A toy brand that sells online needs a remote control toy robot for children from three years. It drives, turns and spins on the spot, talks, sings and dances with moving arms and lit eyes and hands. A child too young for the remote must be able to start a routine on the robot itself. Children will bend the arms and turn the head by hand, and most returns in this class are for snapped arms and dead drives. Parcels are dropped, so the toy must arrive whole.

It is used indoors on smooth, flat floors. Parents change the cells, which are standard AA (IEC R6, up to 14.5 x 50.5 mm). It must meet EN 71-1 and IEC 62115. Cells must be reached only with a tool, and the screws must stay with the cover.

The maker is a plastics toy factory with hand assembly. Its large moulds must open straight; moving side cores are possible only in small moulds. The toy should sell at about US$30.

| Item | Target or limit |
|---|---|
| Yearly volume | 100,000 sets |
| Factory cost without cells | US$8 at most |
| Robot's size, arms in any pose | 290 high, 180 wide, 170 mm deep at most |
| Robot and remote with cells | 600 g at most |
| Robot's supply | 4.5 V from AA cells, 2.5 W while dancing |
| Dancing on one set of cells | 1.5 h at least |
| Speed, fresh cells | 0.15 m/s at least |
| Remote's range | 3 m, from any side |
| Drops | 5 from 850 mm onto a hard floor |
| Pull on any part that a child can grasp | 90 N |
| Hard press on a remote key | 50 N |
| Arm forced by a child | no damage to the drive |

## Design

**What the child does to it**

Driving is the mild case. The hard ones are a forced arm, a fall and a pull. A push of 10 N on a fist 80 mm from the shoulder is 0.8 N m, while an arm's own weight asks only 0.012 N m (20 g at 60 mm). The arm drive must therefore carry little and yield early. Everything else hangs on shells that must hold 90 N and survive drops.

**Rolling instead of walking**

Legs would look right, but with steps of 25 mm they need six steps a second for 0.15 m/s, and they cannot spin the toy. I use two driven wheels, 90 mm apart, under a wide base. Run in opposite directions, they turn it on the spot. A fixed front roller would scrub sideways in that turn, so the roller sits in a castor with 4 mm of trail, 66 to 74 mm ahead of the axle.

The cells lie in the base, 37 mm ahead of the axle, and keep weight on the castor. Two rear skids, 2 mm above the floor, catch the robot when it is pushed back. The price is that a ridge higher than 2 mm can catch them.

**Shells that open straight**

Head, torso, skirt and arms are split into front and rear halves. A left and right split would put a seam through the face. The base splits at 13.5 mm above the floor into chassis and cover. The large moulds then open without side cores; these are left to small pieces such as the fists, hubs, cross shaft and castor fork.

At 100,000 sets a year the shells are injection moulded in ABS, with general walls of 1.6 mm and a usual draft of 0.7 degrees. Polystyrene is cheaper, but more brittle in a fall. Goggles and fists are clear blue polycarbonate, because acrylic cracks sooner. Lips align the seams of head and torso, and screws go in from behind or below.

**Drive: torque to spare, so the tyres must slip**

Each wheel has a 130-size brushed motor and three gear stages, 10:30, 10:40 and 10:40, which make 48:1. At the wheel that gives 145 rpm free and 0.06 N m stalled. With 32 mm tyres the free speed is 145/60 x π x 32 = 243 mm/s, and I expect 0.21 m/s on the floor.

Stalled, both wheels could push 2 x 0.06/0.016 = 7.5 N. The robot weighs 4.1 N, so the tyres slip first. If a wheel is jammed, the last mesh carries 0.06/0.010 = 6 N. On teeth of module 0.5 and 2.5 mm face, with a form factor of 0.2, that is 24 MPa, which acetal and nylon bear, as they yield at about 60 and 45. The controller cuts a stalled motor after a second.

The 2.5 mm steel axle runs greased in the gearbox's own seats. With the whole weight on one wheel, 4 mm outside its seat, it sees 16 N mm, or 11 MPa. Ball bearings would add cost for nothing. Nylon and acetal gears alternate in the train. The two gearbox halves meet in the plane of all the shafts, so the whole train is laid into one half and covered.

**Arms without a third motor**

A third motor would need its own gears, bridge and leads. The cost aim rules it out. Instead a 12-tooth pinion on the left axle turns a 36-tooth crank gear. Its 3 mm throw lifts a 121 mm rod through the waist, and the rod rocks a 9 mm lever on a shaft that joins both shoulders. The swing is asin(3/9), about 20 degrees each way, up to 48 times a minute.

With both arms level, the rod carries 0.024/0.009 = 2.7 N. That costs the left axle 2.7 x 3/3 = 2.7 N mm, under 5 percent of its stall torque, and pulse width makes it up. The arms swing only while the left wheel turns, which I accept.

**A shoulder that clicks**

Rigid arms would put that 10 N push on the rod as 0.8/0.009 = 89 N, and it buckles at about 19 N. So each arm sits on a toothed clutch with a spring of 6.2 N. Twelve teeth give steps of 30 degrees. I estimate 0.07 N m to click over, six times what the arm's weight asks. Both clutches slipping together load the rod with 0.14/0.009 = 16 N, or 17 N at the low end of the lever's swing. That margin is thin, and higher friction would use it up, so the rod needs higher ribs before release.

A screw holds each hub on the shaft, so the spring's force stays inside the shaft and does not drag on the torso. Lugs on the hubs stop the arms before they wind up the fists' leads. The head turns 30 degrees each way against a foam pad.

**Infrared, and a touch through the wall**

Radio would work from every side, but costs more in parts and approvals. Infrared needs an emitter, a receiver and a window. The receiver stands behind a dark polycarbonate strip in the front of the base. It covers roughly 60 degrees to each side; from behind, the remote relies on reflections. That misses the brief's 3 m from any side, so before release the base must get three more receivers behind dark windows, facing left, right and back, so that each need cover only 360/8 = 45 degrees to either side. Still to be worked out are their seats between wheels and wall and behind the switch, windows that run up from the cover's seam so that its mould still opens straight, the way of their leads past the wheels and up the waist, their sockets on the main board, and what all this costs. Then the remote must be tried at 3 m from all round. The model doesn't have them yet; it still has only the receiver in the front. A copper foil behind the skirt's panel senses a hand, with no opening or moving button.

The remote has eight moulded keys over one silicone mat. Legs on the keys stop on the board after 1.1 mm, so a hard press bypasses the mat.

**Cells, leads and boards**

Three AA cells in series give 4.5 V. The largest fit in length, but the doors' ribs leave them just 15 - 0.5 = 14.5 mm of height, and must be made lower. I allow 0.2 A for each motor, or 1.8 W for the two, which leaves 0.7 W of the 2.5 W for sound, lamps and logic. Both battery doors have a waisted screw that stays in its boss. A door slides 2.6 mm to lock, and leaves that gap at its screw end.

The main board stands behind the chest with nine sockets. Battery, motors and small loads have three different plug families, so a lead fits only sockets of its own kind. Leads rise through the waist. Those to the fists pass through the hollow hubs, with a loop for the swing.

**Building and opening it**

The chassis takes contacts, switch, castor, the finished gearbox and the receiver. The strip and cover follow, then the skirt, whose tongues wedge under bridges on the cover. The torso's front, with board and shoulders in it, goes onto the waist, and the rod's eye is sprung onto its pin. Leads are plugged in, then the torso's back and the head close.

For repair, three screws free the head and four more the torso's back, which bares every plug on the main board. A set takes 42 screws, which costs labour.

**Check against the brief**

- Volume: suited; the plastic parts are moulded.
- Cost: not costed, so US$8 isn't shown; parts, labour and the moulds' share must be priced. One drive for wheels and arms, infrared, plain bearings and timed moves without encoders serve it.
- Size: met, at 260 of 290 high, 163 of 180 wide and about 150 of 170 mm deep with an arm level.
- Mass: 510 g expected against 600 g; to be weighed.
- Supply: 4.5 V met; 2.5 W is a budget, to be measured.
- Playing time: 2.5/4.5 = 0.56 A, so 2.7 h if a cell yields 1.5 Ah; to be tested.
- Speed: met by calculation, 0.21 m/s expected. It falls to 0.15 m/s only at 38 percent of the stall torque, a drag of 2.9 N, and a smooth floor asks far less of a 4.1 N robot.
- Range: missed, the main shortfall, as the one receiver covers about 120 of the 360 degrees; to be tested in front.
- Drops: to be tested. Landing upright is likely to bend the axles: they yield at about 130 N a wheel, which takes 4.1 x 850/260 = 13 mm to stop the fall, and the tyres are 2 mm thick. The cover needs stops over them, as the wheels are lowered into the chassis from above.
- Pull of 90 N: missed by calculation. The skirt's four bridges see about 16 MPa if they share it evenly, but 50 or more when one hand is pulled up, and ABS yields at about 40, so they must be thicker. A fist pulled across its arm at the stop puts 90 x 80/10 = 720 N on 6 mm² of rib, or 120 MPa; lug and rib need over three times that area. Glued trim, pressed-on wheels and stretched tyres are the doubt, to be tested; what lets go needs a positive hold.
- Key press of 50 N: the legs see about 12 MPa, or 24 if one takes it all, under ABS's 40; the board behind them is to be tested.
- Forced arm: to be tested, with the rod's margin in mind, and also against the stops, where the clutch cannot yield.
- Cell access: tool and captive screws provided; conformity to both standards is to be tested.

design.py (build123d, millimetres) builds the pieces and their assembly, and ends with product, the parts list, where each made piece names the folder of its shop programs. Its other words: bodies: what moves as one, the first standing still; joins: how the copies of a body hold; joints: a tree, each at 0 in the pose drawn; stops: copies that meet at the end of a range; loops: pins that close a linkage; couples: gears, screws, belts and cables; followers: pushed along until they touch; rolls: how it runs on the floor; springs: their two ends; cables: drawn only; order: each copy with the way it comes from, and how far; show: about six seconds of the product at work; along: threaded on before the wire is fixed; beside: lies by the product; bends: pressed aside as the other moves; yearly: how many are made in a year; spec: the ratings, loads, sizes and flows of such a product; drives: what moves each axis. Part 1 of 3:

FILE: design.py
"""Remote control toy robot with its hand remote. Millimetres; z up, the face toward -y, the robot's left hand toward +x."""

import math
from functools import cache

from build123d import *


FRONT, REAR = -1, 1                     # the side of the seam that a half shell lies on
WALL, RIB, DRAFT = 1.6, 1.1, 0.7
CORNER, ROOT = WALL / 2, WALL / 4       # radii of the inside corners between walls, and at the roots of ribs and bosses
SHUT_OFF = 4                            # lean of a face where the two halves of a mould shut on each other
LIP, LEAN = 1.2, 1.5                    # height of the lip at a seam, and draft of a shell at its seam

# Tapping screws and their bosses
BIG = dict(d=2.6, length=8, head=4.9, high=2.16, pilot=2.08, boss=5.4, hole=2.9, well=5.6, floor=1.8)
SMALL = dict(d=2.2, length=6.5, head=4.2, high=1.83, pilot=1.76, boss=4.6, hole=2.5, well=4.8, floor=1.5)
WASHER_HEAD, SUNK_HEAD = 6.0, 4.4

# Head. Outlines are the half toward +x, as (x, z), from the bottom to the top.
HEAD_Z, HEAD_DEEP, HEAD_FULL, CHIN_FULL = 219.5, 34.5, 2.6, 3.5
HEAD_CHEEK = [(0, 180), (12, 180.4), (24, 182.4), (33, 187.2), (39.3, 194.5), (42.4, 205), (43.1, 218), (42.5, 231)]
HEAD_HELMET = HEAD_CHEEK + [(40.5, 242), (36.5, 250), (30, 255.6), (21, 259), (10, 260.8), (0, 261.2)]
HEAD_CROWN = HEAD_CHEEK + [(40.2, 241.6), (35.8, 249.2), (29.4, 254.5), (20.6, 257.8), (10, 259.6), (0, 260)]
CROWN_BAND = [(21.5, 227), (23, 248, 30), (27, 266)]
EAR_AT, EAR_SIZE = (34.8, 213), (12, 23, 19)
EYE_X, GOGGLE_R, GOGGLE_BRIDGE, GOGGLE_PROUD = 18.8, 15, 9.3, 0.5
EYE_RING, EYE_DOME, EYE_LAMP = 10, 8.6, EYE_X - 1.6
HEAD_SCREWS, HEAD_JOINT = [(-27, 244), (27, 244), (0, 196)], -13
EYE_BOARD_Y, EYE_SCREWS = -21, [(0, 233.5), (0, 205.5)]
NECK_D = 39
NECK_TOP, NECK_SEAT, NECK_FLANGE, NECK_TURN = 186, 32, 37, 30
NECK_PAD, NECK_PAD_AT = (10, 3.5, 3), (0, NECK_FLANGE / 2 + 2.1, NECK_TOP + 3.8)   # a foam pad, squeezed 0.9 by the neck's flange

# Torso
TORSO_Z, WAIST_Z, SHOULDER_Z = 140, 100, 150
TORSO_DEEP = {FRONT: 34.5, REAR: 30}
TORSO_FULL, PLATE_FULL, PLATE_PROUD = 2.6, 3.0, 1.3
TORSO_UPPER = [(42.3, 122), (45.4, 133), (47.8, 144), (48.2, 154), (45.8, 162), (39, 166.6), (29, 169.8), (15, 171), (0, 171.2)]
TORSO_OUTLINE = [(0, 92), (15, 92.7), (27.5, 96.5), (36, 103), (40.6, 111.5)] + TORSO_UPPER
PLATE_BODY = [(0, 80), (16, 81.5), (29, 88), (37.5, 99), (41, 110.5)] + TORSO_UPPER
BREASTPLATE = [(19.2, 92), (21.6, 139, 8), (39, 147, 10), (43, 162, 12), (45, 178), (30.5, 178), (28, 169, 8), (21, 162.4, 12), (0, 160.2, 70)]
DISH_Z, DISH_R, DISH_Y, DISH_FLOOR, DISH_DOME, DISH_RISE = 142.5, 16.3, -37.2, -33.2, 6, 3
CHEST_DOT = 121.5
INSERT_ENDS, INSERT_W = ((32.8, 132.6), (30.2, 119.8)), 10
COLLAR_D, COLLAR_X = 27, 52
WAIST = (23, 16.5)                      # half sizes of the skirt's spigot
HOOKS, WAIST_FLANGE, NIP = [(7.6, 14.9), (15, 13)], (1.6, 3.5), 0.04        # tips (x, y) of the ribs that nip the skirt's flange; its underside and top over the waist
TORSO_SCREWS, TORSO_JOINT = [(-24, 160.3), (24, 160.3), (-32, 110.5), (32, 110.5)], -7
BOARD_T, MAIN_BOARD, MAIN_AT, MAIN_HOLES = 1.2, (56, 36), (0, -17.5, 126), [(-24, 0), (24, 0)]   # the main board stands behind the chest
SPEAKER_Z, SPEAKER_D, SPEAKER_Y, CLAMP_SPAN = 132, 29, 25.5, 39
GRILLE_D, GRILLE_Y = 2, 30.3                                                         # the speaker's holes have draft both ways from mid wall
PEG_D, PEG_LONG, SUNK, PROUD = 2.4, 3.5, 0.5, 0.8                                    # trim pieces: pegs

# Skirt. Rows: z, half width, depth in front, and depth behind
SKIRT_ROWS = [(42, 48.2, 51, 47.5), (52, 47.8, 48.6, 46.6), (63, 46, 45, 43.4), (74, 43.2, 41.2, 39.4), (85, 39.6, 37.2, 35), (95.5, 35.2, 32.8, 30)]
SKIRT_FULL, SKIRT_CHAMFER, HEM_Z, HEM_TILT = 2.3, 4.5, 53.5, 7
HIP_FIN = [(44, 61), (48.7, 63, 1), (45.4, 77, 40), (37.2, 101.5, 0.8), (35.2, 101.5, 0.6), (33.2, 96), (35, 90)]
HIP_HALF = 7
TOUCH_PANEL, PANEL_PROUD = (11.5, 63.5, 96.5), 1.4
SKIRT_DOT = 59
SKIRT_SCREWS, SKIRT_JOINT = [(-32, 76), (32, 76)], -10
TOUCH_PAD, PAD_CORNER, PAD_AT, PAD_TILT = (16, 22, 0.1), 2, (-36.2, 80), 22
TONGUE_X, TONGUE_W, BRIDGE_Y = 17, 12, (30, 35)

# Base
BASE_Y, BASE_HALF, BASE_FULL = -3, (65.5, 68.5, 60), 3.2
FLOOR_Z, SEAM_Z, DECK_Z = 5, 13.5, 55.5
CREASE = [(0, 5, 23.4), (25, 4.8, 25), (45, 4.4, 32), (65, 3.6, 42), (85, 2.8, 48.5), (110, 3.2, 45.5), (135, 3.8, 36), (180, 3.8, 33)]  # angle from the nose, set-back, z
COLLAR_HALF, COLLAR_Z = (45.1, 45.4, 43.4), (45.5, 53, 53)                    # half width, front, rear; z at front, side, rear
COLLAR_ROOT, CREASE_INSIDE = 1.5, 2     # radii at the collar's root, under the skirt's hem, and inside the crease
STRIP, STRIP_DOT, STRIP_BEAD = [(44.6, SEAM_Z), (41.6, 21.6, 3), (0, 20.8, 400)], 17.2, (1.4, 0.5)      # the bead round it: wide, high
BASE_SCREWS, BASE_JOINT = [(-51, -31), (51, -31), (-45, 36), (45, 36)], 25
SKIDS, SKID_Z = [(-28, 46), (28, 46)], 2
WELL_Y, SWITCH_AT, RECEIVER_AT = -25.6, (0, 42, 13), (-19.5, -63.2, 11.5)
STRIP_RIBS, STRIP_RIB_TOP = (13, 25.5, 39), 20                              # x of the ribs behind the front strip

# Arms, in their own frame: origin on the shoulder axis, tilted forward. Rows: distance down, inner x, outer x, half depth.
ARM_TILT = 20
ARM_SEAM = [(-30, 0), (0, 0), (30, 9.5), (61.5, -8.5), (90, -8.5)]          # distance down, y of the seam
SHIELD_ROWS = [(-19, 63.5, 69.6, 2.2), (-15, 58.5, 71.8, 7), (-9, 54.8, 74.6, 10.8), (-2, 52.9, 75.4, 12.8), (7, 52.8, 75.8, 13.2), (14.5, 53.6, 76.4, 13.1), (21.5, 54.6, 77.1, 12.7), (27.5, 55.6, 77.7, 12.3)]
SHIELD = [(48, -26), (85, -26), (85, 23), (67.6, 23), (65.8, 14, 5), (64.6, 3.2, 3), (48, 3.2)]
ELBOW_ROWS = [(20, 56.4, 76.2, 10), (30, 56.8, 76.8, 10.4), (47, 58.6, 78.2, 11)]
FOREARM_ROWS = [(32, 56, 80.6, 13.2), (46, 56.2, 81, 13.2), (61.5, 56.6, 81, 12.2)]
FOREARM = [(50, -70), (90, -70), (90, -34.5), (77, -34.5, 1), (75, -38, 2), (50, -46)]
CUFF_ROWS = [(61.5, 57, 80.6, 11.8), (62.3, 56.5, 81.1, 12.3), (68.5, 56.8, 80.8, 12)]
ARM_PLATE = [(56.8, -20.5, 3), (60, -24.8, 2), (65.2, -18.8, 2), (70.6, -22.8, 1.2), (72.4, -20.4, 2), (71.8, 7.4, 3), (69.2, 11.6, 1.4), (66.9, 7.8, 3), (65.4, 0.6, 3), (56.3, 1.4, 2.5)]
ARM_DIMPLE, ARM_STUD = (65.4, 22.8), (65.6, 32)
CAP_ROWS = [(-12, 64, 72.6, 6), (0, 58, 77, 11.4), (11, 62, 75.4, 8)]       # the blunt cap on the outside of the shoulder
BARREL_R, BARREL_X, BARREL_Z = 11, 61, 2.2                                  # the bulge between collar and fin
ARM_PEGS, ARM_SCREWS = [(64.5, -3.5), (64.5, -9.5)], [(65, 17), (68.5, 51)]
STUB_D, STUB_X = 22, 52.4
ELBOW_WALL = 2.6
WRIST_X, WRIST_S, WRIST = 68.8, 67.5, (9.4, 8.8)
PALM_ROWS = [(-0.5, -10.5, 10.6, 9.8), (5, -11.2, 10.8, 9.8), (11, -11.5, 10.6, 9.2), (16, -11.1, 10.2, 8.9), (21, -9.6, 9.2, 8.3)]
FINGERS, FINGER_W, FINGER_DEEP, KNUCKLE = [(-9.3, 22), (-4.5, 23.6), (0.3, 24), (5.1, 22.8)], 5.6, 11.2, 10     # x, length
THUMB = (8.9, 3.5, 20, 6.6, 8.4)        # x, top, length, width, half depth

# Drive: 48:1 to the wheels, 3:1 more to the crank, all
AXLE_Y, WHEEL_D, TRACK, TYRE_W, RIM_D, RIM_W, SHAFT_D = 11.5, 32, 90, 5, 28, 7, 2
BEAD, STRETCH = 0.5, 0.4                # the rim's bead, and how far the tyre is stretched on its radius
MODULE, SHIFT, BACKLASH, CENTRE_PLAY, FACE = 0.5, 0.2, 0.04, 0.1, 2.5
PINION, FIRST, SECOND, OUTPUT, TAKE_OFF, CRANK = 10, 30, 40, 40, 12, 36     # teeth
AXLE_Z = WHEEL_D / 2
SECOND_Z = AXLE_Z + MODULE * (PINION + OUTPUT) / 2 + CENTRE_PLAY
FIRST_Z = SECOND_Z + MODULE * (PINION + SECOND) / 2 + CENTRE_PLAY
MOTOR_Z = FIRST_Z + MODULE * (PINION + FIRST) / 2 + CENTRE_PLAY
CRANK_Z = AXLE_Z + MODULE * (TAKE_OFF + CRANK) / 2 + CENTRE_PLAY
MOTOR_X, GEAR_X, GEAR_ROOM = 30.2, 31.8, 6.3                                # motor face; start and length of a gear
GEAR_COLLAR, GEAR_FLOAT = (8, 0.3), 0.2                                     # a gear's thrust collar, across and high, and its play at each end
GATE_R, GATE_RECESS = 1.9, (5.6, 0.6)                                       # the gate's vestige lies on the collar, and runs in a recess of the gearbox's wall, across and deep
CAN_LONG, CAN_NOSE, CAN_TAIL, MOTOR_SHAFT = 25, (6.15, 1.7), (10, 2.3), (-28.6, 9.4)     # the FA-130 outline: bosses across and high, the shaft's ends from the face
PIN_LONG, PIN_X, CRANK_PIN_X, CHIMNEY, CRANK_WALL = 10, {FIRST_Z: 29.7, SECOND_Z: 30.1}, -2.7, 1.5, 5.5
AXLE_D, AXLE_X, AXLE_LONG, AXLE_STEP, AXLE_COLLAR, OUTPUT_LONG = 2.5, 2.3, 45, 3.3, 3.8, 4.5     # its inner end is stepped down to SHAFT_D
THROW, ECCENTRIC_D, ROD_T, LEVER, LEVER_PIN, LEVER_AT = 3, 10, 2.2, 9, 4, -5
LEVER_Y, LEVER_Z = LEVER * math.cos(math.radians(LEVER_AT)), SHOULDER_Z + LEVER * math.sin(math.radians(LEVER_AT))
ROD_LONG = math.hypot(LEVER_Z - CRANK_Z, AXLE_Y - THROW - LEVER_Y)
GEARBOX_SCREWS, WEB_Z = [(-23, 36.6), (23, 36.6), (-12, 24)], 11
FOOT_X, FOOT_Y, FOOT_Z, GUSSET = 23, 17, {FRONT: 30, REAR: 21}, 11          # two feet before the axle and two behind it
CASTOR_Y, TRAIL, ROLLER_D, ROLLER_W, ROLLER_FLOAT = -58.6, 4, 8, 5, 0.5     # the roller's play at each end leaves room for its gate's vestige
CROWN_D, CROWN_Z, STEM_D, THRUST_D, CASTOR_SEAT, CASTOR_TOP = 16, 8.6, 5, 3.4, 14.8, 23      # the swivel resists with 0.5 N mm for each N of load, and the trail turns it with 1
KINGPIN_LONG, KINGPIN_HEAD, KINGPIN_Z = 13.7, (3.6, 0.8), 9.5

# Shoulder clutch. A screw holds each hub on the cross shaft, so the springs' force stays within it and nothing drags on the torso
JOURNAL_D, CLUTCH_D, CLUTCH_X, CLUTCH_TEETH, CLUTCH_HIGH = 10, 16, 35.5, 12, 0.9
NOSE_D, NOSE_ENDS, BLADE_R, BLADE_T, BLADE_END, SPRING_SEAT = 4.6, (-4.8, 3.7), 4, 1.8, 0.6, 6      # lengths run outward from the middle of the teeth
SPINE_R, SPINE_T, HUB_WAY, HUB_WINDOW = 4.4, 2.4, 6.5, (5, 6, 10)           # the shaft's middle; the lamp's way through the hub, and its windows' width and ends
THRUST_X, END_FLOAT, SQUARE, SQUARE_X, LUG_WIDE, LUG_R = 48, 0.35, 11, 55.7, 50, 11.3
LUG_AT = LEVER_AT + 360 / CLUTCH_TEETH
ARM_RANGE = [-113, 53]                  # the five clicks from -90 to 30, and the crank's 20 degrees each way, end short of the stops
SPRING = dict(wire=0.8, outer=10.2, active_coils=3.5, free_length=14, fitted_length=9)     # 6.2 N: an arm clicks over at 0.07 N m, and its weight asks 0.012

# Battery wells for IEC R6 (AA) cells, 14.5 x 50.5 at most
CELL_D, CELL_LONG, CELL_PITCH, WELL_LONG, WELL_DEEP = 14.3, 50.3, 14.8, 54.4, 15
DOOR_X, DOOR_SLIDE, DOOR_SCREW = (-34, 36.5), 2.6, 32.6
CAPTIVE = dict(length=13, thread=5, waist=1.6, lip=1.8, lip_end=2.4, pocket=2.6, boss=8)     # the door's screw to IEC 62115: undone, its thread stays in the boss, behind the lip
STRIP_T, CONTACT_W, CONTACT_H, TONGUE, TONGUE_ROOT, TONGUE_BEND, BEND_R = 0.2, 12.4, 14.6, (4.4, 8.3), 1.5, 15, 1
TONGUE_FREE = 6                         # degrees that a tongue is bent further than it sits: 0.8 N on a cell of 49.2, 3 N on one of 50.5
TONGUE_STOP = (1.4, 2.2, 6.3)           # height, width and length of the rib that stops each tongue short of yielding
BARB = [(0, 10.5), (0.4, 10.5), (0.4, 11), (0, 13)]     # height and place along each edge; it bites into its groove

# Remote, in its own frame: origin in the middle of its foot
REMOTE_AT, REMOTE_TURN = (-107.5, -90, 0), 20
REMOTE_OUTLINE = [(0, 0), (7, 0), (14, 0.2), (20, 2), (24, 7.5), (26.2, 19), (27.3, 33), (27.6, 45), (29, 55), (32.6, 65), (33.6, 76), (32.6, 87), (26.5, 94.4), (15, 99.3), (0, 101)]
REMOTE_Z, REMOTE_DEEP, REMOTE_FLAT = 55, {FRONT: 12, REAR: 18}, {FRONT: 0.72, REAR: 0.84}
KEYPAD_Z, KEY_RING, KEY_GAP, KEY_D, KEY_COUNT, KEY_TRAVEL = 65, (12.2, 22.6), 2.6, 16.6, 7, 1.1
KEY_R = sum(KEY_RING) / 2
INLAY = [(12.5, 39.5, 2.6), (24, 35.6, 8), (32, 36), (32, 48.5)]
SIDE_KEY_Z, SIDE_KEY = 76, (23, 8)
THUMB_ARC = (6.5, 18.5)
ANTENNA_AT, ANTENNA_LONG, ANTENNA_DOME = (-15.5, 103), 22, 7
REMOTE_SCREWS, REMOTE_WELL_Z = [(-13, 8), (13, 8), (-23, 86.5), (23, 86.5)], 49
KEY_BOARD_Y, KEY_BOARD_HOLES, EMITTER_Z = -4.2, [(9, 26.5), (-9, -26.5)], 95.5


# Shapes that many features share

def spot(axis, u, v, h):
    """The point at (u, v) across an axis and h along it."""
    return Vector({"x": (h, u, v), "y": (u, h, v), "z": (u, v, h)}[axis])


def tan(degrees):
    return math.tan(math.radians(degrees))


def polar(r, degrees):
    return r * math.cos(math.radians(degrees)), r * math.sin(math.radians(degrees))


def between(table, at):
    """Straight-line reading of a table of rows whose first column rises."""
    a, b = next(((a, b) for a, b in zip(table, table[1:]) if at <= b[0]), table[-2:])
    return [p + (q - p) * (at - a[0]) / (b[0] - a[0]) for p, q in zip(a[1:], b[1:])]


def rect(u0, u1, v0, v1, r=0):
    return [(u0, v0, r), (u1, v0, r), (u1, v1, r), (u0, v1, r)]


def flipped(outline):
    return [(-p[0], *p[1:]) for p in outline[::-1]]


def whole(half):
    """A symmetric outline from its half toward +u."""
    return half + [p for p in flipped(half) if p[0]]


def contour(outline, axis, h, inset=0):
    """A closed wire of lines and arcs through corners (u, v) or (u, v, radius), moved inward by inset."""
    points = [Vector(p[0], p[1]) for p in outline]
    sense = math.copysign(1, sum(a.cross(b).Z for a, b in zip(points, points[1:] + points[:1])))
    corners = []
    for k, p in enumerate(points):
        come, go = (p - points[k - 1]).normalized(), (points[(k + 1) % len(points)] - p).normalized()
        turn = math.atan2(come.cross(go).Z, come.dot(go))
        left = Vector(-come.Y - go.Y, come.X + go.X).normalized()
        tip = p + left * (sense * inset / math.cos(turn / 2))
        r = outline[k][2] if len(outline[k]) > 2 else 0
        if r:
            r = max(r - inset * sense * math.copysign(1, turn), 0.2)
            run = r * abs(math.tan(turn / 2))
            corners.append([tip - come * run, tip + left * math.copysign(r / math.cos(turn / 2) - r, turn), tip + go * run])
        else:
            corners.append([tip])
    corners = [[spot(axis, p.X, p.Y, h) for p in c] for c in corners]
    edges = []
    for c, following in zip(corners, corners[1:] + corners[:1]):
        if len(c) > 1:
            edges.append(Edge.make_three_point_arc(*c))
        edges.append(Edge.make_line(c[-1], following[0]))
    return Wire(edges)


def block(outline, axis, h0, h1, draft=DRAFT, inset=0):
    """An outline drawn along an axis from h0 to h1, narrowing by the draft."""
    if not draft:
        return Solid.extrude(Face(contour(outline, axis, h0, inset)), spot(axis, 0, 0, h1 - h0))
    return Solid.make_loft([contour(outline, axis, h0, inset), contour(outline, axis, h1, inset + abs(h1 - h0) * tan(draft))], ruled=True)


def turned(profile, axis="z", u=0, v=0):
    """A profile of corners (radius, h) or (radius, h, fillet) turned about an axis through (u, v)."""
    way = spot(axis, 0, 0, 1)
    out = spot(axis, *polar(1, 40), 0)
    face = Plane(spot(axis, u, v, 0), x_dir=out, z_dir=out.cross(way)) * Face(contour(profile, "z", 0))
    return Solid.revolve(face, 360, Axis(spot(axis, u, v, 0), way))


def cone(axis, u, v, h0, h1, d, draft=DRAFT):
    """A round of diameter d at h0 that narrows toward h1; a negative draft widens it."""
    return turned([(0, h0), (d / 2, h0), (d / 2 - abs(h1 - h0) * tan(draft), h1), (0, h1)], axis, u, v)


def ball(x, y, z, r):
    return Solid.make_sphere(r).rotate(Axis.Z, 40).translate((x, y, z))


def union(*solids):
    return solids[0].fuse(*solids[1:])


def common(a, b):
    return Compound(a.intersect(b).solids())


def corners(solid, way=1):
    """The edges at which two faces meet in an inside corner, or with way -1 in an outside one."""
    sides = {}
    for face in solid.faces():
        for edge in face.edges():
            if edge.length > 0.01:
                sides.setdefault(edge, []).append((face.normal_at(edge @ 0.5), edge % 0.5))
    return [edge for edge, pair in sides.items() if len(pair) == 2 and way * pair[0][0].cross(pair[0][1]).dot(pair[1][0]) > 0.3]


def level(axis, h):
    """Picks what lies at h along an axis."""
    return lambda p: abs(p.dot(spot(axis, 0, 0, 1)) - h) < 0.01


def lying_on(solid):
    """Picks what lies on a solid's skin."""
    skin = solid.shell()
    return lambda p: skin.distance_to(p) < 0.02


def rounded(solid, radius, where=lambda p: True, way=1):
    """The solid with a radius in those of its corners whose middles lie where asked."""
    return solid.solid().fillet(radius, [edge for edge in corners(solid, way) if where(edge @ 0.5)])


def ring(points, steps=None):
    """A smooth closed wire through points."""
    return Wire([Edge.make_spline([Vector(p) for p in points], periodic=True, parameters=steps or list(range(len(points) + 1)))])


def oval(degrees, full):
    """A point of the unit outline: full is 2 for a circle, more for a squarer one."""
    return [math.copysign(abs(v) ** (2 / full), v) for v in polar(1, degrees)]


def oval_at(degrees, full):
    """The point of that outline which lies in a direction."""
    u, v = polar(1, degrees)
    r = (abs(u) ** full + abs(v) ** full) ** (-1 / full)
    return u * r, v * r


def moved_in(outline, by):
    """The points of a smooth anticlockwise outline, moved inward, and their distances along it."""
    points = [Vector(p[0], p[1]) for p in outline]
    steps, inner = [0], []
    for k, p in enumerate(points):
        come, go = p - points[k - 1], points[(k + 1) % len(points)] - p
        way = (come.normalized() * go.length + go.normalized() * come.length).normalized()
        inner.append((p.X - way.Y * by, p.Y + way.X * by))
        steps.append(steps[-1] + go.length)
    return inner, steps


def pillow(outline, centre, deep, full, side, wall=0, flat=0.1, fuller=0):
    """A half shell's body, lofted from its outline at the seam to its crown. It runs a little past the seam.
    With flat over one half it has a flat face of that share of the outline, and round edges. fuller: the fullness at the bottom, if it differs."""
    points, steps = moved_in(outline, wall)
    reach = (max(p[1] for p in outline) - min(p[1] for p in outline)) / 2
    deep -= wall
    curve = [oval(k / 4, full) for k in range(361)]
    curve = [(flat + (1 - flat) * s, t) for s, t in curve] if flat > 0.5 else [(s, t) for s, t in curve if s >= flat]
    curve = [(s * (1 - t * deep * tan(LEAN) / reach), t * deep) for s, t in curve]
    run = [0]
    for a, b in zip(curve, curve[1:]):
        run.append(run[-1] + math.hypot((a[0] - b[0]) * reach, a[1] - b[1]))
    table, step = [(r, *c) for r, c in zip(run, curve)], run[-1] / 12
    levels = [(1 + step * tan(LEAN) / reach, -step)] + [between(table, k * step) for k in range(13)]
    low = [max(0, (centre[1] - z) / math.hypot(x - centre[0], z - centre[1])) ** 2 for x, z in points]
    gain = lambda y: (1 - (y / deep) ** fuller) ** (1 / fuller) / (1 - (y / deep) ** full) ** (1 / full) - 1 if fuller and y > 0 else 0
    share = lambda s, y, k: s * (1 + gain(min(y, 0.97 * deep)) * low[k])
    return Solid.make_loft([ring([(centre[0] + (x - centre[0]) * share(s, y, k), side * y, centre[1] + (z - centre[1]) * share(s, y, k)) for k, (x, z) in enumerate(points)], steps) for s, y in levels])


def half_space(side, z0=-200, z1=400):
    """All on one side of the seam; a floor or ceiling given to it has draft."""
    return block(rect(-200, 200, z0, z1), "y", 0, side * 90)


def seam_band(outline, inset, y0, y1):
    points, steps = moved_in(outline, inset)
    return Solid.extrude(Face(ring([(x, y0, z) for x, z in points], steps)), (0, y1 - y0, 0))


def clipped(features, skin, side):
    """Bosses and ribs, ended in the middle of the wall."""
    return union(*features).cut(block(rect(-150, 150, -150, 350), "y", side * 0.5, side * 95, 0).cut(skin))


def post(screw, axis, u, v, h, reach):
    """A boss that ends at h, and stands on a wall toward reach."""
    return cone(axis, u, v, h, reach, screw["boss"], -DRAFT)


def pilot(screw, axis, u, v, h, reach):
    way = math.copysign(1, reach - h)
    r = screw["pilot"] / 2
    return turned([(0, h - way), (r + 0.3, h - way), (r + 0.3, h), (r + 0.03, h + way * 0.3), (r + 0.03 - abs(reach - h) * tan(0.6), reach), (0, reach)], axis, u, v)


def cup(screw, axis, u, v, h, reach):
    """The outside of a screw well, with a rim that takes the boss of the other half."""
    return cone(axis, u, v, h - math.copysign(0.8, reach - h), reach, screw["well"] + 2.4, -DRAFT)


def cup_bore(screw, axis, u, v, h, reach):
    way = math.copysign(1, reach - h)
    seat, hole, well, floor = screw["boss"] / 2 + 0.1, screw["hole"] / 2, screw["well"] / 2, h + way * screw["floor"]
    return turned([(0, h - way), (seat + 0.2, h - way), (seat, h), (hole, h), (hole, floor), (well, floor), (well + abs(reach - floor) * tan(DRAFT), reach), (0, reach)], axis, u, v)


def web(u0, v0, u1, v1, axis, h0, h1, t=RIB):
    """A rib between two points, t thick at its free edge h0."""
    n = Vector(v0 - v1, u1 - u0).normalized() * (t / 2)
    return block([(u0 - n.X, v0 - n.Y), (u1 - n.X, v1 - n.Y), (u1 + n.X, v1 + n.Y), (u0 + n.X, v0 + n.Y)], axis, h0, h1, -DRAFT)


def slot(a, b, width):
    """The outline of a slot between two centres."""
    along = (Vector(b) - Vector(a)).normalized() * (width / 2)
    across = Vector(-along.Y, along.X)
    return [(p.X, p.Y, width * 0.48) for p in (Vector(a) - along - across, Vector(b) + along - across, Vector(b) + along + across, Vector(a) - along + across)]


def face_y(solid, x, z, side):
    """Where a line along y leaves a solid on that side."""
    return side * max(side * p.Y for p, _ in solid.find_intersection_points(Axis((x, 0, z), (0, 1, 0))))


# Head

def head_pillow(outline, side, wall=0, less=0):
    return pillow(whole(outline), (0, HEAD_Z), HEAD_DEEP - less, HEAD_FULL, side, wall, fuller=CHIN_FULL)


def ears(side, wall):
    (x, z), (wide, high, deep) = EAR_AT, EAR_SIZE
    return [pillow([(way * x + polar(wide, a)[0], z + polar(high, a)[1]) for a in range(-90, 270, 20)], (way * x, z), deep, 2, side, wall, 0.25) for way in (1, -1)]


@cache
def head_skin(side):
    with BuildPart() as skin:
        add(head_pillow(HEAD_HELMET, side))
        add(block(whole(CROWN_BAND), "y", -side * 8, side * 40, -DRAFT).cut(head_pillow(HEAD_CROWN, side, less=0.5)), mode=Mode.SUBTRACT)
        add(ears(side, 0))
    return skin.part


@cache
def head_room(side, wall=WALL):
    return union(head_pillow(HEAD_CROWN, side, wall, 0.1), *ears(side, wall))


def goggle_outline(grow=0):
    """Two rounds and the waisted bridge between them."""
    waist = (EYE_X ** 2 + GOGGLE_BRIDGE ** 2 - GOGGLE_R ** 2) / (2 * (GOGGLE_R - GOGGLE_BRIDGE))
    share = GOGGLE_R / (GOGGLE_R + waist)
    x, z = EYE_X * (1 - share), (GOGGLE_BRIDGE + waist) * share
    x, z = EYE_X + (x - EYE_X) * (1 + grow / GOGGLE_R), z * (1 + grow / GOGGLE_R)
    end, bridge = EYE_X + GOGGLE_R + grow, GOGGLE_BRIDGE + grow
    return [[(x, -z), (end, 0), (x, z)], [(x, z), (0, bridge), (-x, z)], [(-x, z), (-end, 0), (-x, -z)], [(-x, -z), (0, -bridge), (x, -z)]]


def goggle_block(grow, draft=0):
    wires = [Wire([Edge.make_three_point_arc(*[(x, y, HEAD_Z + z) for x, z in arc]) for arc in goggle_outline(grow + (y + 30) * tan(draft))]) for y in (-12, -42)]
    return Solid.make_loft(wires, ruled=True)


def neck_bore():
    return turned([(0, 170), (NECK_D / 2 + 0.3, 170), (NECK_D / 2 + 0.3, NECK_TOP - 0.2), (NECK_SEAT / 2 + 0.12, NECK_TOP), (NECK_SEAT / 2 + 0.12, NECK_TOP + 2.5), (0, NECK_TOP + 2.5)])


def head_half(side):
    """What both halves start from: the shell, with its lip or rebate."""
    lipped = block(rect(-60, 60, NECK_TOP + 3 - side * 0.1, 270), "y", -2, 3, 0)
    with BuildPart() as half:
        add(common(head_skin(side), half_space(side)))
        if side == FRONT:
            add(common(seam_band(whole(HEAD_CROWN), WALL / 2, -0.5, LIP), lipped))
        else:
            add(common(seam_band(whole(HEAD_CROWN), WALL / 2 - 0.01, -1, LIP + 0.1), lipped), mode=Mode.SUBTRACT)
        add(head_room(side), mode=Mode.SUBTRACT)
    return half.part


def neck_seat(side):
    """It turns in the neck's groove with 0.3 of play."""
    return common(block(rect(-22, 22, 175, NECK_TOP + 1.45), "y", 0, side * 34, -DRAFT), head_pillow(HEAD_CROWN, side, WALL / 2))


def make_head_front():
    with BuildPart() as head:
        add(head_half(FRONT))
        add(neck_seat(FRONT))
        bosses = [post(BIG, "y", x, z, HEAD_JOINT, -40) for x, z in HEAD_SCREWS] + [post(SMALL, "y", x, z, EYE_BOARD_Y, -40) for x, z in EYE_SCREWS]
        ribs = [web(x, z, x * 1.4, z + 11, "y", HEAD_JOINT - 1.5, -40) for x, z in HEAD_SCREWS[:2]]
        stop = web(0, NECK_TOP + 1, 0, HEAD_SCREWS[2][1], "y", -NECK_SEAT / 2 - 0.4, -40, WALL)   # ends the neck's turn
        add(clipped(bosses + ribs + [stop], head_room(FRONT, WALL / 2), FRONT))
        add([pilot(BIG, "y", x, z, HEAD_JOINT, face_y(head_room(FRONT), x, z, FRONT) + 0.8) for x, z in HEAD_SCREWS], mode=Mode.SUBTRACT)
        add([pilot(SMALL, "y", x, z, EYE_BOARD_Y, face_y(head_room(FRONT), x, z, FRONT) + 0.5) for x, z in EYE_SCREWS], mode=Mode.SUBTRACT)
        add([goggle_block(0.15, 1), neck_bore()], mode=Mode.SUBTRACT)
    return head.part


def make_head_rear():
    with BuildPart() as head:
        add(head_half(REAR))
        add(neck_seat(REAR))
        wells = [cup(BIG, "y", x, z, HEAD_JOINT, 40) for x, z in HEAD_SCREWS]
        ribs = [web(x, z, x * 1.4, z + 11, "y", 2, 40) for x, z in HEAD_SCREWS[:2]]
        backing = block(rect(-2.5, 2.5, NECK_TOP + 1, NECK_PAD_AT[2] + 4), "y", NECK_PAD_AT[1], 40, -DRAFT)      # carries the neck pad
        add(clipped(wells + ribs + [backing], head_room(REAR, WALL / 2), REAR))
        add([cup_bore(BIG, "y", x, z, HEAD_JOINT, 40) for x, z in HEAD_SCREWS] + [neck_bore()], mode=Mode.SUBTRACT)
    return head.part


def make_neck_pad():
    with BuildPart() as pad:
        with BuildSketch():
            RectangleRounded(NECK_PAD[0], NECK_PAD[1], 0.8)
        extrude(amount=NECK_PAD[2])
    return pad.part


def make_goggles():
    lens = head_pillow(HEAD_HELMET, FRONT, -GOGGLE_PROUD)
    eye_y = face_y(lens, EYE_X, HEAD_Z, FRONT)
    with BuildPart() as goggles:
        add(common(lens, goggle_block(0, 1)))
        rim = goggle_block(-0.3, 3).cut(goggle_block(-2, -3))
        rings = [cone("y", x, HEAD_Z, -20, -40, 2 * EYE_RING + 1.2, 3).cut(cone("y", x, HEAD_Z, -19, -41, 2 * EYE_RING - 3.8, -3)) for x in (EYE_X, -EYE_X)]
        add(common(head_pillow(HEAD_HELMET, FRONT, -GOGGLE_PROUD - 0.6), Compound([rim, *rings])))
        add([ball(x, eye_y + 6, HEAD_Z, EYE_DOME) for x in (EYE_LAMP, -EYE_LAMP)])
        add(common(head_pillow(HEAD_CROWN, FRONT, WALL + 0.1, 0.1), goggle_block(1.6, 2)))                  # flange behind the face
        add(head_pillow(HEAD_CROWN, FRONT, WALL + 1.3, 0.1), mode=Mode.SUBTRACT)
        add(common(head_pillow(HEAD_HELMET, FRONT, 1.1), goggle_block(-1.8, 1)), mode=Mode.SUBTRACT)
        add([cone("y", x, HEAD_Z + z, EYE_BOARD_Y, face_y(lens, x, HEAD_Z + z, FRONT) + 1, 2.2, -DRAFT) for x in (-5.5, 5.5) for z in (-3.5, 3.5)])   # the eye board bears on these
    return goggles.part


# Torso

@cache
def torso_pillow(side, wall=0):
    return pillow(whole(TORSO_OUTLINE), (0, TORSO_Z), TORSO_DEEP[side], TORSO_FULL, side, wall)


@cache
def torso_body(side, wall=0):
    """Trunk, raised breastplate, neck and shoulder collars; with a wall, the room inside them."""
    plate = pillow(whole(PLATE_BODY), (0, TORSO_Z), TORSO_DEEP[side], PLATE_FULL, side, wall - PLATE_PROUD)
    neck, seat, collar = NECK_D / 2 - wall, NECK_SEAT / 2 - wall, COLLAR_D / 2 - wall
    top = [(seat, NECK_TOP + 4.5), (0, NECK_TOP + 4.5)] if wall else [(seat, NECK_TOP + 1.9), (NECK_FLANGE / 2, NECK_TOP + 2), (NECK_FLANGE / 2, NECK_TOP + 3.2), (0, NECK_TOP + 4.1)]
    with BuildPart() as body:
        add(torso_pillow(side, wall))
        add(common(plate, block(whole(BREASTPLATE), "y", -side * 8, side * 42, 1, wall - 0.3)))
        add(turned([(0, 160), (neck, 160), (neck, NECK_TOP - 0.25 - wall), (seat, NECK_TOP - wall)] + top))
        add([turned([(0, way * 38), (collar, way * 38), (collar, way * (COLLAR_X - 0.3 - wall), 0 if wall else 1), (0, way * (COLLAR_X + 0.1 - wall))], "x", 0, SHOULDER_Z) for way in (1, -1)])
        add(block(rect(-99, 99, WAIST_Z + wall - 0.1, 250), "y", -side * 8, side * 50), mode=Mode.INTERSECT)
    return body.part


def waist_outline():
    return rect(-WAIST[0], WAIST[0], -WAIST[1], WAIST[1], 15)


def torso_openings():
    journals = [cone("x", 0, SHOULDER_Z, way * (THRUST_X - 1), way * (COLLAR_X + 2), JOURNAL_D + 0.4, 0) for way in (1, -1)]
    return journals + [block(waist_outline(), "z", WAIST_Z - 2, WAIST_Z + 3, 0, -0.15), cone("z", 0, 0, NECK_TOP, NECK_TOP + 6, NECK_SEAT - 2 * WALL, 0)]


def lug_sweep():
    """The sector that a hub's lug passes through."""
    first, last = LUG_AT + ARM_RANGE[0] - LUG_WIDE / 2, LUG_AT + ARM_RANGE[1] + LUG_WIDE / 2
    return block([(y, SHOULDER_Z + z) for y, z in ((0, 0), polar(30, first), (30, 0), polar(30, last))], "x", -60, 60, 0)


def waist_hook(side, x, tip):
    """A gusset on the torso's floor, with a notch that leads the skirt's flange in and wedges it down."""
    under = WAIST_Z + WAIST_FLANGE[1] - tip * tan(DRAFT) - NIP
    corners = [(tip - 1, 1.2), (tip + 1, -tan(DRAFT)), (tip + 4.5, -4.5 * tan(DRAFT)), (tip + 4.5, -2.4), (40, -2.4), (40, 19), (WAIST[1] + 2, 4), (tip - 1, 2.8)]
    gusset = block([(side * y, under + z) for y, z in corners], "x", x - 2, x + 2, 0)
    return common(gusset, block(rect(x - 0.65, x + 0.65, under - 3, under + 20), "y", side * tip, side * 39, -DRAFT))


def torso_half(side):
    with BuildPart() as half:
        add(common(torso_body(side), half_space(side)))
        if side == FRONT:
            add(common(seam_band(whole(TORSO_OUTLINE), WALL / 2, -0.5, LIP), block(rect(-60, 60, WAIST_Z + 4, SHOULDER_Z - 15), "y", -1, 3, 0)))
        else:
            add(common(seam_band(whole(TORSO_OUTLINE), WALL / 2 - 0.01, -1, LIP + 0.1), block(rect(-60, 60, WAIST_Z + 3.8, SHOULDER_Z - 14.8), "y", -1, 3, 0)), mode=Mode.SUBTRACT)
        add(torso_body(side, WALL), mode=Mode.SUBTRACT)
        for way in (1, -1):
            face = THRUST_X + END_FLOAT
            lead_in = block([(way * (face + 0.8), -side * 0.1), (way * (face - 0.3), side * 1.8), (way * (face - 0.3), -side * 0.1)], "z", SHOULDER_Z - 8, SHOULDER_Z + 8, 0)
            seats = [block(rect(way * face, way * 51, SHOULDER_Z - 6.8, SHOULDER_Z + 6.8), "y", 0, side * 13, -DRAFT).cut(lead_in)]
            if side == FRONT:       # ribs that end the arm's swing
                seats += [block(rect(way * (THRUST_X - 2.4), way * 50.9, SHOULDER_Z + up * 8, SHOULDER_Z + up * 14), "y", 0, -13, -DRAFT).cut(lug_sweep()) for up in (1, -1)]
            add([common(seat, cone("x", 0, SHOULDER_Z, way * 40, way * 52, COLLAR_D - WALL - 0.6, 0)) for seat in seats])
        add(clipped([waist_hook(side, way * x, y) for x, y in HOOKS for way in (1, -1)], torso_body(side, WALL / 2), side))
        add(torso_openings(), mode=Mode.SUBTRACT)
    return half.part


def torso_corner(side):
    """Picks the corners of the room, the roots of all that stands in it, and the roots of the neck and the collars."""
    in_room = lying_on(torso_body(side, WALL))
    on_neck = lambda p: p.Z > SHOULDER_Z and abs(math.hypot(p.X, p.Y) - NECK_D / 2) < 0.05
    on_collar = lambda p: abs(p.X) > CLUTCH_X and abs(math.hypot(p.Y, p.Z - SHOULDER_Z) - COLLAR_D / 2) < 0.05
    return lambda p: on_neck(p) or on_collar(p) or in_room(p)


def insert_outline(way):
    return slot(*[(way * x, z) for x, z in INSERT_ENDS], INSERT_W)


def insert_pegs(way):
    """x, z and the y of the seat at each peg."""
    return [(way * x, z, face_y(torso_pillow(FRONT, SUNK), way * x, z, FRONT)) for x, z in INSERT_ENDS]


def make_torso_front():
    skin = torso_body(FRONT, WALL / 2)
    with BuildPart() as torso:
        add(torso_half(FRONT))
        # dish with its rim and dome
        add(cone("y", 0, DISH_Z, -25, -45, 2 * DISH_R - 3.4, 0), mode=Mode.SUBTRACT)
        floor, dome = DISH_FLOOR, DISH_FLOOR - DISH_RISE
        add(turned([(0, dome), (DISH_DOME * 0.62, dome, 4), (DISH_DOME, floor), (DISH_R - 2, DISH_Y, 1), (DISH_R, DISH_Y, 0.9), (DISH_R, DISH_Y + 5.2),
                    (DISH_R - 1.6, DISH_Y + 5.2), (DISH_R - 2, DISH_Y + 2, CORNER), (DISH_DOME - 0.5, floor + 1.9), (DISH_DOME * 0.5, dome + WALL, CORNER), (0, dome + WALL)], "y", 0, DISH_Z))
        add(ball(0, face_y(torso_body(FRONT), 0, CHEST_DOT, FRONT) + 0.35, CHEST_DOT, 1.1))
        # seats of the chest inserts
        add(Compound([block(insert_outline(way), "y", -12, -40, -DRAFT) for way in (1, -1)]).cut(torso_pillow(FRONT, SUNK)), mode=Mode.SUBTRACT)
        pegs = insert_pegs(1) + insert_pegs(-1)
        sockets = [cone("y", x, z, y + PEG_LONG + 2, -40, PEG_D + 2.4, -DRAFT) for x, z, y in pegs]
        bosses = [post(BIG, "y", x, z, TORSO_JOINT, -40) for x, z in TORSO_SCREWS]
        ribs = [web(x, z, x, z + 14, "y", TORSO_JOINT - 1.5, -40, 1.3) for x, z in TORSO_SCREWS[:2]] + [web(x, z, x * 1.4, z - 6, "y", TORSO_JOINT - 1.5, -40) for x, z in TORSO_SCREWS[2:]]
        _, board_y, board_z = MAIN_AT
        bosses += [post(SMALL, "y", x, board_z, board_y, -40) for x, _ in MAIN_HOLES]
        ribs += [web(0, board_z - MAIN_BOARD[1] / 2 + 1, 0, board_z - 10, "y", board_y, -40)]       # backs the board under its row of sockets
        add(clipped(sockets + bosses + ribs, skin, FRONT))
        add([pilot(SMALL, "y", x, board_z, board_y, face_y(torso_pillow(FRONT, WALL), x, board_z, FRONT) + 1) for x, _ in MAIN_HOLES], mode=Mode.SUBTRACT)
        add([pilot(BIG, "y", x, z, TORSO_JOINT, face_y(torso_pillow(FRONT, WALL), x, z, FRONT) + 1) for x, z in TORSO_SCREWS], mode=Mode.SUBTRACT)
        add([cone("y", x, z, y + PEG_LONG + 3, -40, PEG_D + 0.06, 0) for x, z, y in pegs], mode=Mode.SUBTRACT)
        # gap in the neck's flange for the head's stop rib
        gap = [(WALL / 2 * math.cos(math.radians(NECK_TURN)) + r * math.sin(math.radians(NECK_TURN)), WALL / 2 * math.sin(math.radians(NECK_TURN)) - r * math.cos(math.radians(NECK_TURN))) for r in (24, 12)]
        add(block(whole(gap), "z", NECK_TOP + 1.85, NECK_TOP + 5, 0).cut(cone("z", 0, 0, NECK_TOP, NECK_TOP + 6, NECK_SEAT + 0.1, 0)), mode=Mode.SUBTRACT)
        corner = torso_corner(FRONT)
        on_dish = lambda p: math.hypot(p.X, p.Z - DISH_Z) < DISH_R + 0.1
        on_yoke = lambda p: NECK_D / 2 + 0.1 < math.hypot(p.X, p.Y) and abs(p.X) < TORSO_SCREWS[1][0] + 6 and p.Z > SHOULDER_Z      # here the wall is doubled by the upper bosses and the breastplate's step
        add(rounded(torso.part, ROOT, lambda p: corner(p) and not on_dish(p) and not on_yoke(p)), mode=Mode.REPLACE)
    return torso.part


def grille():
    return [(0, SPEAKER_Z)] + [(polar(r, 360 * k / n)[0], SPEAKER_Z + polar(r, 360 * k / n)[1]) for r, n in ((4.5, 6), (9, 12)) for k in range(n)]


def make_torso_rear():
    with BuildPart() as torso:
        add(torso_half(REAR))
        wells = [cup(BIG, "y", x, z, TORSO_JOINT, 40) for x, z in TORSO_SCREWS]
        ribs = [web(x, z, x, z + 14, "y", 2, 40) for x, z in TORSO_SCREWS[:2]]
        r, keeper_x = SPEAKER_D / 2, -ROD_T / 2 - 1.5
        ribs += [web(keeper_x, SPEAKER_Z + r + 0.8, keeper_x, SHOULDER_Z + 5, "y", LEVER - 3.3, 40, 1.3)]      # keeps the push rod on the lever's pin
        seat = turned([(r + 0.2, SPEAKER_Y - 2), (r + 1.5, SPEAKER_Y - 2), (r + 1.8, 40), (r - 1.5, 40), (r - 1.2, SPEAKER_Y), (r + 0.1, SPEAKER_Y)], "y", 0, SPEAKER_Z)
        bosses = [post(SMALL, "y", x, SPEAKER_Z, SPEAKER_Y - 5.5, 40) for x in (CLAMP_SPAN / 2, -CLAMP_SPAN / 2)]
        add(clipped(wells + ribs + [seat] + bosses, torso_body(REAR, WALL / 2), REAR))
        add([cup_bore(BIG, "y", x, z, TORSO_JOINT, 40) for x, z in TORSO_SCREWS], mode=Mode.SUBTRACT)
        add([pilot(SMALL, "y", x, SPEAKER_Z, SPEAKER_Y - 5.5, SPEAKER_Y + 0.3) for x in (CLAMP_SPAN / 2, -CLAMP_SPAN / 2)], mode=Mode.SUBTRACT)
        flare = 3 * tan(2 * DRAFT)
        add([turned([(0, GRILLE_Y - 3), (GRILLE_D / 2 + flare, GRILLE_Y - 3), (GRILLE_D / 2, GRILLE_Y), (GRILLE_D / 2 + flare, GRILLE_Y + 3), (0, GRILLE_Y + 3)], "y", x, z) for x, z in grille()], mode=Mode.SUBTRACT)
        add(rounded(torso.part, ROOT, torso_corner(REAR)), mode=Mode.REPLACE)
    return torso.part


@cache
def make_chest_insert_left():
    with BuildPart() as insert:
        add(common(torso_pillow(FRONT, -PROUD), block(insert_outline(1), "y", -12, -40, DRAFT, -0.15)))
        add(torso_pillow(FRONT, SUNK - 0.06), mode=Mode.SUBTRACT)
        for x, z, y in insert_pegs(1):
            add(cone("y", x, z, y - 1.2, y + PEG_LONG, PEG_D, 0))
            eye = cone("y", x, z, y + 6, y - 8, 6.2, -DRAFT).cut(cone("y", x, z, y + 7, y - 9, 3.6, DRAFT))
            add(eye.cut(torso_pillow(FRONT, 0.4 - PROUD)), mode=Mode.SUBTRACT)
    return insert.part


def make_chest_insert_right():
    return mirror(make_chest_insert_left(), Plane.YZ)


# Skirt

def skirt_ring(side, z, half, front, rear, inset=0):
    points = [oval_at(a - 90 * side, SKIRT_FULL) for a in range(0, 360, 15)]
    return ring([((half - inset) * u, ((front if v < 0 else rear) - inset) * v, z) for u, v in points])


@cache
def skirt_body(side, wall=0):
    z, *top = SKIRT_ROWS[-1]
    with BuildPart() as body:
        add(Solid.make_loft([skirt_ring(side, *row, wall * 1.06) for row in SKIRT_ROWS]))
        add(Solid.make_loft([skirt_ring(side, z, *top, wall * 1.06), skirt_ring(side, WAIST_Z + 0.5, *top, wall * 1.3 + SKIRT_CHAMFER + 0.5)], ruled=True))
        add(block(rect(-99, 99, 0, WAIST_Z - wall + 0.62), "y", -side * 60, side * 60), mode=Mode.INTERSECT)
        add(block(waist_outline(), "z", WAIST_Z - 5, WAIST_Z + 2.6, 0, wall))
    return body.part


def skirt_bore():
    return block(waist_outline(), "z", WAIST_Z - 3, WAIST_Z + 6, 0, WALL)


def hem(side):
    """All above the hem, which dips toward the front."""
    dip = 60 * tan(HEM_TILT) if side == FRONT else -60 * tan(DRAFT)
    return block([(0, HEM_Z), (side * 60, HEM_Z - dip), (side * 60, 120), (0, 120)], "x", -70, 70, 0)


def skirt_half(side):
    skin = skirt_body(side, WALL / 2)
    with BuildPart() as half:
        add(skirt_body(side))
        add(common(block(waist_outline(), "z", WAIST_Z + 1, WAIST_Z + 4, 0, -1.8), block(rect(-30, 30, *[WAIST_Z + z for z in WAIST_FLANGE]), "y", 0, side * 20)))   # flange that the torso closes over
        add([block(fin, "y", -side, side * HIP_HALF, 4) for fin in (HIP_FIN, flipped(HIP_FIN))])
        add([skirt_body(side, WALL), skirt_bore()], mode=Mode.SUBTRACT)
        add(hem(side), mode=Mode.INTERSECT)
        tongues, (near, far) = [], BRIDGE_Y
        for x in (TONGUE_X, -TONGUE_X):     # each wedges between deck and bridge, and the skirt's screws draw its shoulder against the bridge
            tongue = rect(x - TONGUE_W / 2, x + TONGUE_W / 2, DECK_Z + 0.12, DECK_Z + 2.36)
            tongues += [block(tongue, "y", side * (near - 1), side * 55, -0.55), block(tongue, "y", side * (near - 1), side * (near - 2.5), 18),
                        block(rect(x - 0.7, x + 0.7, DECK_Z + 1, DECK_Z + 5), "y", side * (far - 0.06), side * 55, -DRAFT)]
        add(clipped(tongues, skin, side))
    return half.part


def pad_place():
    return Plane((0, *PAD_AT), x_dir=(1, 0, 0), z_dir=(0, *polar(1, -PAD_TILT))).location


def make_skirt_front():
    half, low, high = TOUCH_PANEL
    skin = skirt_body(FRONT, WALL / 2)
    with BuildPart() as skirt:
        add(skirt_half(FRONT))
        panel = Solid.make_loft([skirt_ring(FRONT, *row, -PANEL_PROUD) for row in SKIRT_ROWS[:-1]] + [skirt_ring(FRONT, WAIST_Z, *between(SKIRT_ROWS, WAIST_Z), -PANEL_PROUD)])
        add(common(panel, block([(-half, low, 3), (half, low, 3), (half, high), (-half, high)], "y", -22, -55, 2, -0.6)).cut(skirt_body(FRONT, 0.45)))
        add(ball(0, face_y(skirt_body(FRONT), 0, SKIRT_DOT, FRONT) + 0.4, SKIRT_DOT, 1))
        land = pad_place() * block(rect(-9, 9, -12, 12), "z", 0, -4, -25)            # flat for the touch pad
        bosses = [post(BIG, "y", x, z, SKIRT_JOINT, -50) for x, z in SKIRT_SCREWS]
        ribs = [web(x, z, x * 1.5, z, "y", SKIRT_JOINT - 1.5, -50) for x, z in SKIRT_SCREWS]
        add(clipped(bosses + ribs + [land], skin, FRONT))
        add([pilot(BIG, "y", x, z, SKIRT_JOINT, face_y(skirt_body(FRONT, WALL), x, z, FRONT) + 1) for x, z in SKIRT_SCREWS], mode=Mode.SUBTRACT)
    return skirt.part


def make_skirt_rear():
    with BuildPart() as skirt:
        add(skirt_half(REAR))
        wells = [cup(BIG, "y", x, z, SKIRT_JOINT, 50) for x, z in SKIRT_SCREWS]
        ribs = [web(x, z, x * 1.5, z, "y", 1.5, 50) for x, z in SKIRT_SCREWS]
        add(clipped(wells + ribs, skirt_body(REAR, WALL / 2), REAR))
        add([cup_bore(BIG, "y", x, z, SKIRT_JOINT, 50) for x, z in SKIRT_SCREWS], mode=Mode.SUBTRACT)
        add(rounded(skirt.part, ROOT, lying_on(skirt_body(REAR, WALL))), mode=Mode.REPLACE)
    return skirt.part

def make_touch_pad():
    with BuildPart() as pad:
        with BuildSketch():
            RectangleRounded(TOUCH_PAD[0], TOUCH_PAD[1], PAD_CORNER)
        extrude(amount=TOUCH_PAD[2])
    return pad.part


# Arms (the left one; the right one is its mirror image)

def seam_y(s):
    return between(ARM_SEAM, s)[0]


def limb(rows, wall=0, full=2.4, ruled=False, seam=seam_y):
    """A loft down the arm through its rows."""
    points = [oval_at(a, full) for a in range(50, 410, 20)]
    return Solid.make_loft([ring([((x0 + x1) / 2 + ((x1 - x0) / 2 - wall) * u, seam(s) + (deep - wall) * v, -s) for u, v in points]) for s, x0, x1, deep in rows], ruled)


def shield(wall=0):
    return limb(SHIELD_ROWS[1:] if wall > 1 else SHIELD_ROWS, wall, 2.8)


def arm_side(side):
    """All on one side of the arm's bent seam."""
    return block([(y, -s) for s, y in ARM_SEAM] + [(side * 60, -ARM_SEAM[-1][0]), (side * 60, -ARM_SEAM[0][0])], "x", 0, 130, 0)


@cache
def arm_body(side, wall=0):
    """Shoulder stub and barrel, shield with its fin and cap, elbow, forearm and cuff; with a wall, the room inside them."""
    cuff = [(61.5, *FOREARM_ROWS[-1][1:]), (WRIST_S + 1, *FOREARM_ROWS[-1][1:])] if wall else CUFF_ROWS
    with BuildPart() as body:
        add(common(shield(wall), block(SHIELD, "y", -side * 16, side * 24, DRAFT, wall - 0.2)))
        add(turned([(0, STUB_X + wall * 1.4 - 0.2 + bool(wall) * 0.4), (STUB_D / 2 - wall - 0.6, STUB_X + wall * 1.4 + 0.3 * (not wall) + 0.6 * bool(wall), 0 if wall else 1), (STUB_D / 2 - wall, 68), (0, 68)], "x"))
        add(turned([(0, STUB_X + 2.5), (BARREL_R - 3.2 - wall, STUB_X + 2.5), (BARREL_R - wall, BARREL_X, 10), (BARREL_R - 0.8 - wall, 67.5), (0, 67.5)], "x", 0, BARREL_Z))
        add(limb(CAP_ROWS, wall * 1.05, 2, True))
        add(limb(ELBOW_ROWS, wall * ELBOW_WALL / WALL, 2.2, True))
        add(common(limb(FOREARM_ROWS, wall), block(FOREARM, "y", -side * 30, side * 30, DRAFT, wall - 0.3)))
        add(common(limb(cuff, wall, ruled=True), block(rect(40, 100, wall - WRIST_S - 0.17, -40), "y", seam_y(WRIST_S) - side * 14, seam_y(WRIST_S) + side * 14)))
    return body.part


def wrist_ring(z, grow=0, x=0, y=0):
    return ring([(x + (WRIST[0] + grow) * u, y + (WRIST[1] + grow) * v, z) for u, v in (oval_at(a, 2.4) for a in range(50, 410, 20))])


def arm_openings(side):
    """The square seat of the hub, whose flanks stand square to the seam so that they don't prise it open; its mouth, whose edges lean for the mould to shut on; and the wrist."""
    half = SQUARE / 2 + 0.15
    mouth = [contour(rect(STUB_X - 0.1 - lean, STUB_X + 0.5 + lean / 5, -half - 0.05 - lean, half + 0.05 + lean), "y", side * y) for y, lean in ((-3, (half + 3.1) * tan(SHUT_OFF)), (half + 0.1, 0))]
    return [block(rect(STUB_X + 0.3, SQUARE_X + 1, -half, half), "y", -side * 3, side * half, 0.55), Solid.make_loft(mouth, ruled=True),
            Solid.extrude(Face(wrist_ring(-WRIST_S - 2, 0.1, WRIST_X, seam_y(WRIST_S))), (0, 0, 4))]


def arm_half(side):
    skin = arm_body(side, WALL / 2)
    with BuildPart() as half:
        add(arm_body(side))
        add(arm_body(side, WALL), mode=Mode.SUBTRACT)
        add(common(skin, block(rect(50, 90, -62.6, -61.7), "y", seam_y(62) - side, seam_y(62) + side * 16, -DRAFT)))   # rib that holds the lamp
        s, x0, x1, _ = ELBOW_ROWS[1]
        add(common(skin, block(rect(50, 90, -s - 1, -s + 1), "y", seam_y(s) - side, seam_y(s) + side * 14, -DRAFT)))       # bulkhead that keeps the elbow round
        add(common(skin, block(rect(STUB_X, SQUARE_X, -8.6, 12), "y", -side * 4, side * 16, -DRAFT)))                      # deepens the hub's seat
        add(arm_openings(side) + [cone("z", WRIST_X, seam_y(62), -64, -60, 3.1, 0), cone("z", (x0 + x1) / 2, seam_y(s) - 0.3, -s - 2, -s + 2, 4.2, 0)], mode=Mode.SUBTRACT)
        add(arm_side(side), mode=Mode.INTERSECT)
    return half.part


def arm_pegs():
    return [(x, z, face_y(shield(SUNK), x, z, FRONT)) for x, z in ARM_PEGS]


@cache
def make_arm_front_left():
    skin = arm_body(FRONT, WALL / 2)
    with BuildPart() as arm:
        add(arm_half(FRONT))
        add(block(ARM_PLATE, "y", 8, -20, -DRAFT, 0.1).cut(shield(SUNK), arm_side(REAR)), mode=Mode.SUBTRACT)
        stud, dimple = [Vector(x, face_y(arm_body(FRONT), x, -s, FRONT), -s) for x, s in (ARM_STUD, ARM_DIMPLE)]
        add(ball(stud.X, stud.Y + 1.6, stud.Z, 2.6).cut(skin, arm_body(FRONT, WALL)))
        add(ball(dimple.X, dimple.Y - 3.4, dimple.Z, 4), mode=Mode.SUBTRACT)
        bosses = [post(SMALL, "y", x, -s, seam_y(s), -30) for x, s in ARM_SCREWS]
        sockets = [cone("y", x, z, y + PEG_LONG + 1, -30, PEG_D + 2.4, -DRAFT) for x, z, y in arm_pegs()]
        add(common(Compound(union(*bosses, *sockets).solids()), skin))
        add([pilot(SMALL, "y", x, -s, seam_y(s), face_y(arm_body(FRONT, WALL), x, -s, FRONT) + 0.8) for x, s in ARM_SCREWS], mode=Mode.SUBTRACT)
        add([cone("y", x, z, y + PEG_LONG + 2, -30, PEG_D + 0.06, 0) for x, z, y in arm_pegs()], mode=Mode.SUBTRACT)
    return arm.part


@cache
def make_arm_rear_left():
    with BuildPart() as arm:
        add(arm_half(REAR))
        add(common(Compound([cup(SMALL, "y", x, -s, seam_y(s), 30) for x, s in ARM_SCREWS]), arm_body(REAR, WALL / 2)))
        add([cup_bore(SMALL, "y", x, -s, seam_y(s), 30) for x, s in ARM_SCREWS], mode=Mode.SUBTRACT)
    return arm.part


@cache
def make_arm_plate_left():
    with BuildPart() as plate:
        add(common(shield(-PROUD), block(ARM_PLATE, "y", 8, -20, DRAFT, 0.05)))
        add([shield(SUNK - 0.06), arm_side(REAR)], mode=Mode.SUBTRACT)
        add([cone("y", x, z, y - 0.6, y + PEG_LONG, PEG_D, 0) for x, z, y in arm_pegs()])
    return plate.part


def fist_room():
    return Solid.make_loft([wrist_ring(5, -1.15), wrist_ring(-18.5, -1.6)], ruled=True)


def lozenge(x, top, long, wide, deep, full, lean=0):
    """A finger or thumb, round at both ends."""
    rows = []
    for a in (-87, -70, -48, -24, 0, 24, 48, 70, 87):
        share, t = oval_at(a, full)
        share = max(share, 0.25)
        rows.append((top + long * (1 + t) / 2, x - lean * t - wide / 2 * share ** 0.5, x - lean * t + wide / 2 * share ** 0.5, deep * share))
    return limb(rows, 0, full, seam=lambda s: 0)


def flat_faced(solid, z0, z1):
    """A solid ended above and below by faces that have draft both ways from y = 0."""
    ridge = 15 * tan(DRAFT)
    return common(solid, block([(0, z0), (15, z0 + ridge), (15, z1 - ridge), (0, z1), (-15, z1 - ridge), (-15, z0 + ridge)], "x", -20, 20, 0))


@cache
def make_fist_left():
    with BuildPart() as fist:
        add(flat_faced(limb(PALM_ROWS, 0, 2.6, seam=lambda s: 0), 0.5 - PALM_ROWS[-1][0], -0.1))
        add(Solid.extrude(Face(wrist_ring(-1)), (0, 0, 3.4)))
        add(flat_faced(Solid.extrude(Face(wrist_ring(1, 0.8)), (0, 0, 3)), WALL + 0.1, WALL + 1.5))     # flange inside the cuff
        add([lozenge(x, KNUCKLE, long - KNUCKLE, FINGER_W, FINGER_DEEP, 3.2) for x, long in FINGERS])
        add(lozenge(*THUMB, 2.4, 0.8))
        add(fist_room(), mode=Mode.SUBTRACT)
    return fist.part


def make_arm_front_right():
    return mirror(make_arm_front_left(), Plane.YZ)


def make_arm_rear_right():
    return mirror(make_arm_rear_left(), Plane.YZ)


def make_arm_plate_right():
    return mirror(make_arm_plate_left(), Plane.YZ)


def make_fist_right():
    return mirror(make_fist_left(), Plane.YZ)


# Battery wells, in their own frame: the outer face at z = 0, cells along x, the mouth toward -z

def well_half(cells):
    return cells * CELL_PITCH / 2


def cell_ys(cells):
    return [(k - (cells - 1) / 2) * CELL_PITCH for k in range(cells)]


def contact_places(cells):
    """(end, y, poles) of each contact: the cells lie head to tail, and bridges join them in series."""
    ys = cell_ys(cells)
    bridges = [((-1) ** k, (a + b) / 2, 2) for k, (a, b) in enumerate(zip(ys, ys[1:]))]
    return bridges + [(-1, ys[0], 1), ((-1) ** (cells - 1), ys[-1], 1)]


def contact_width(poles):
    return CONTACT_W + (poles - 1) * CELL_PITCH
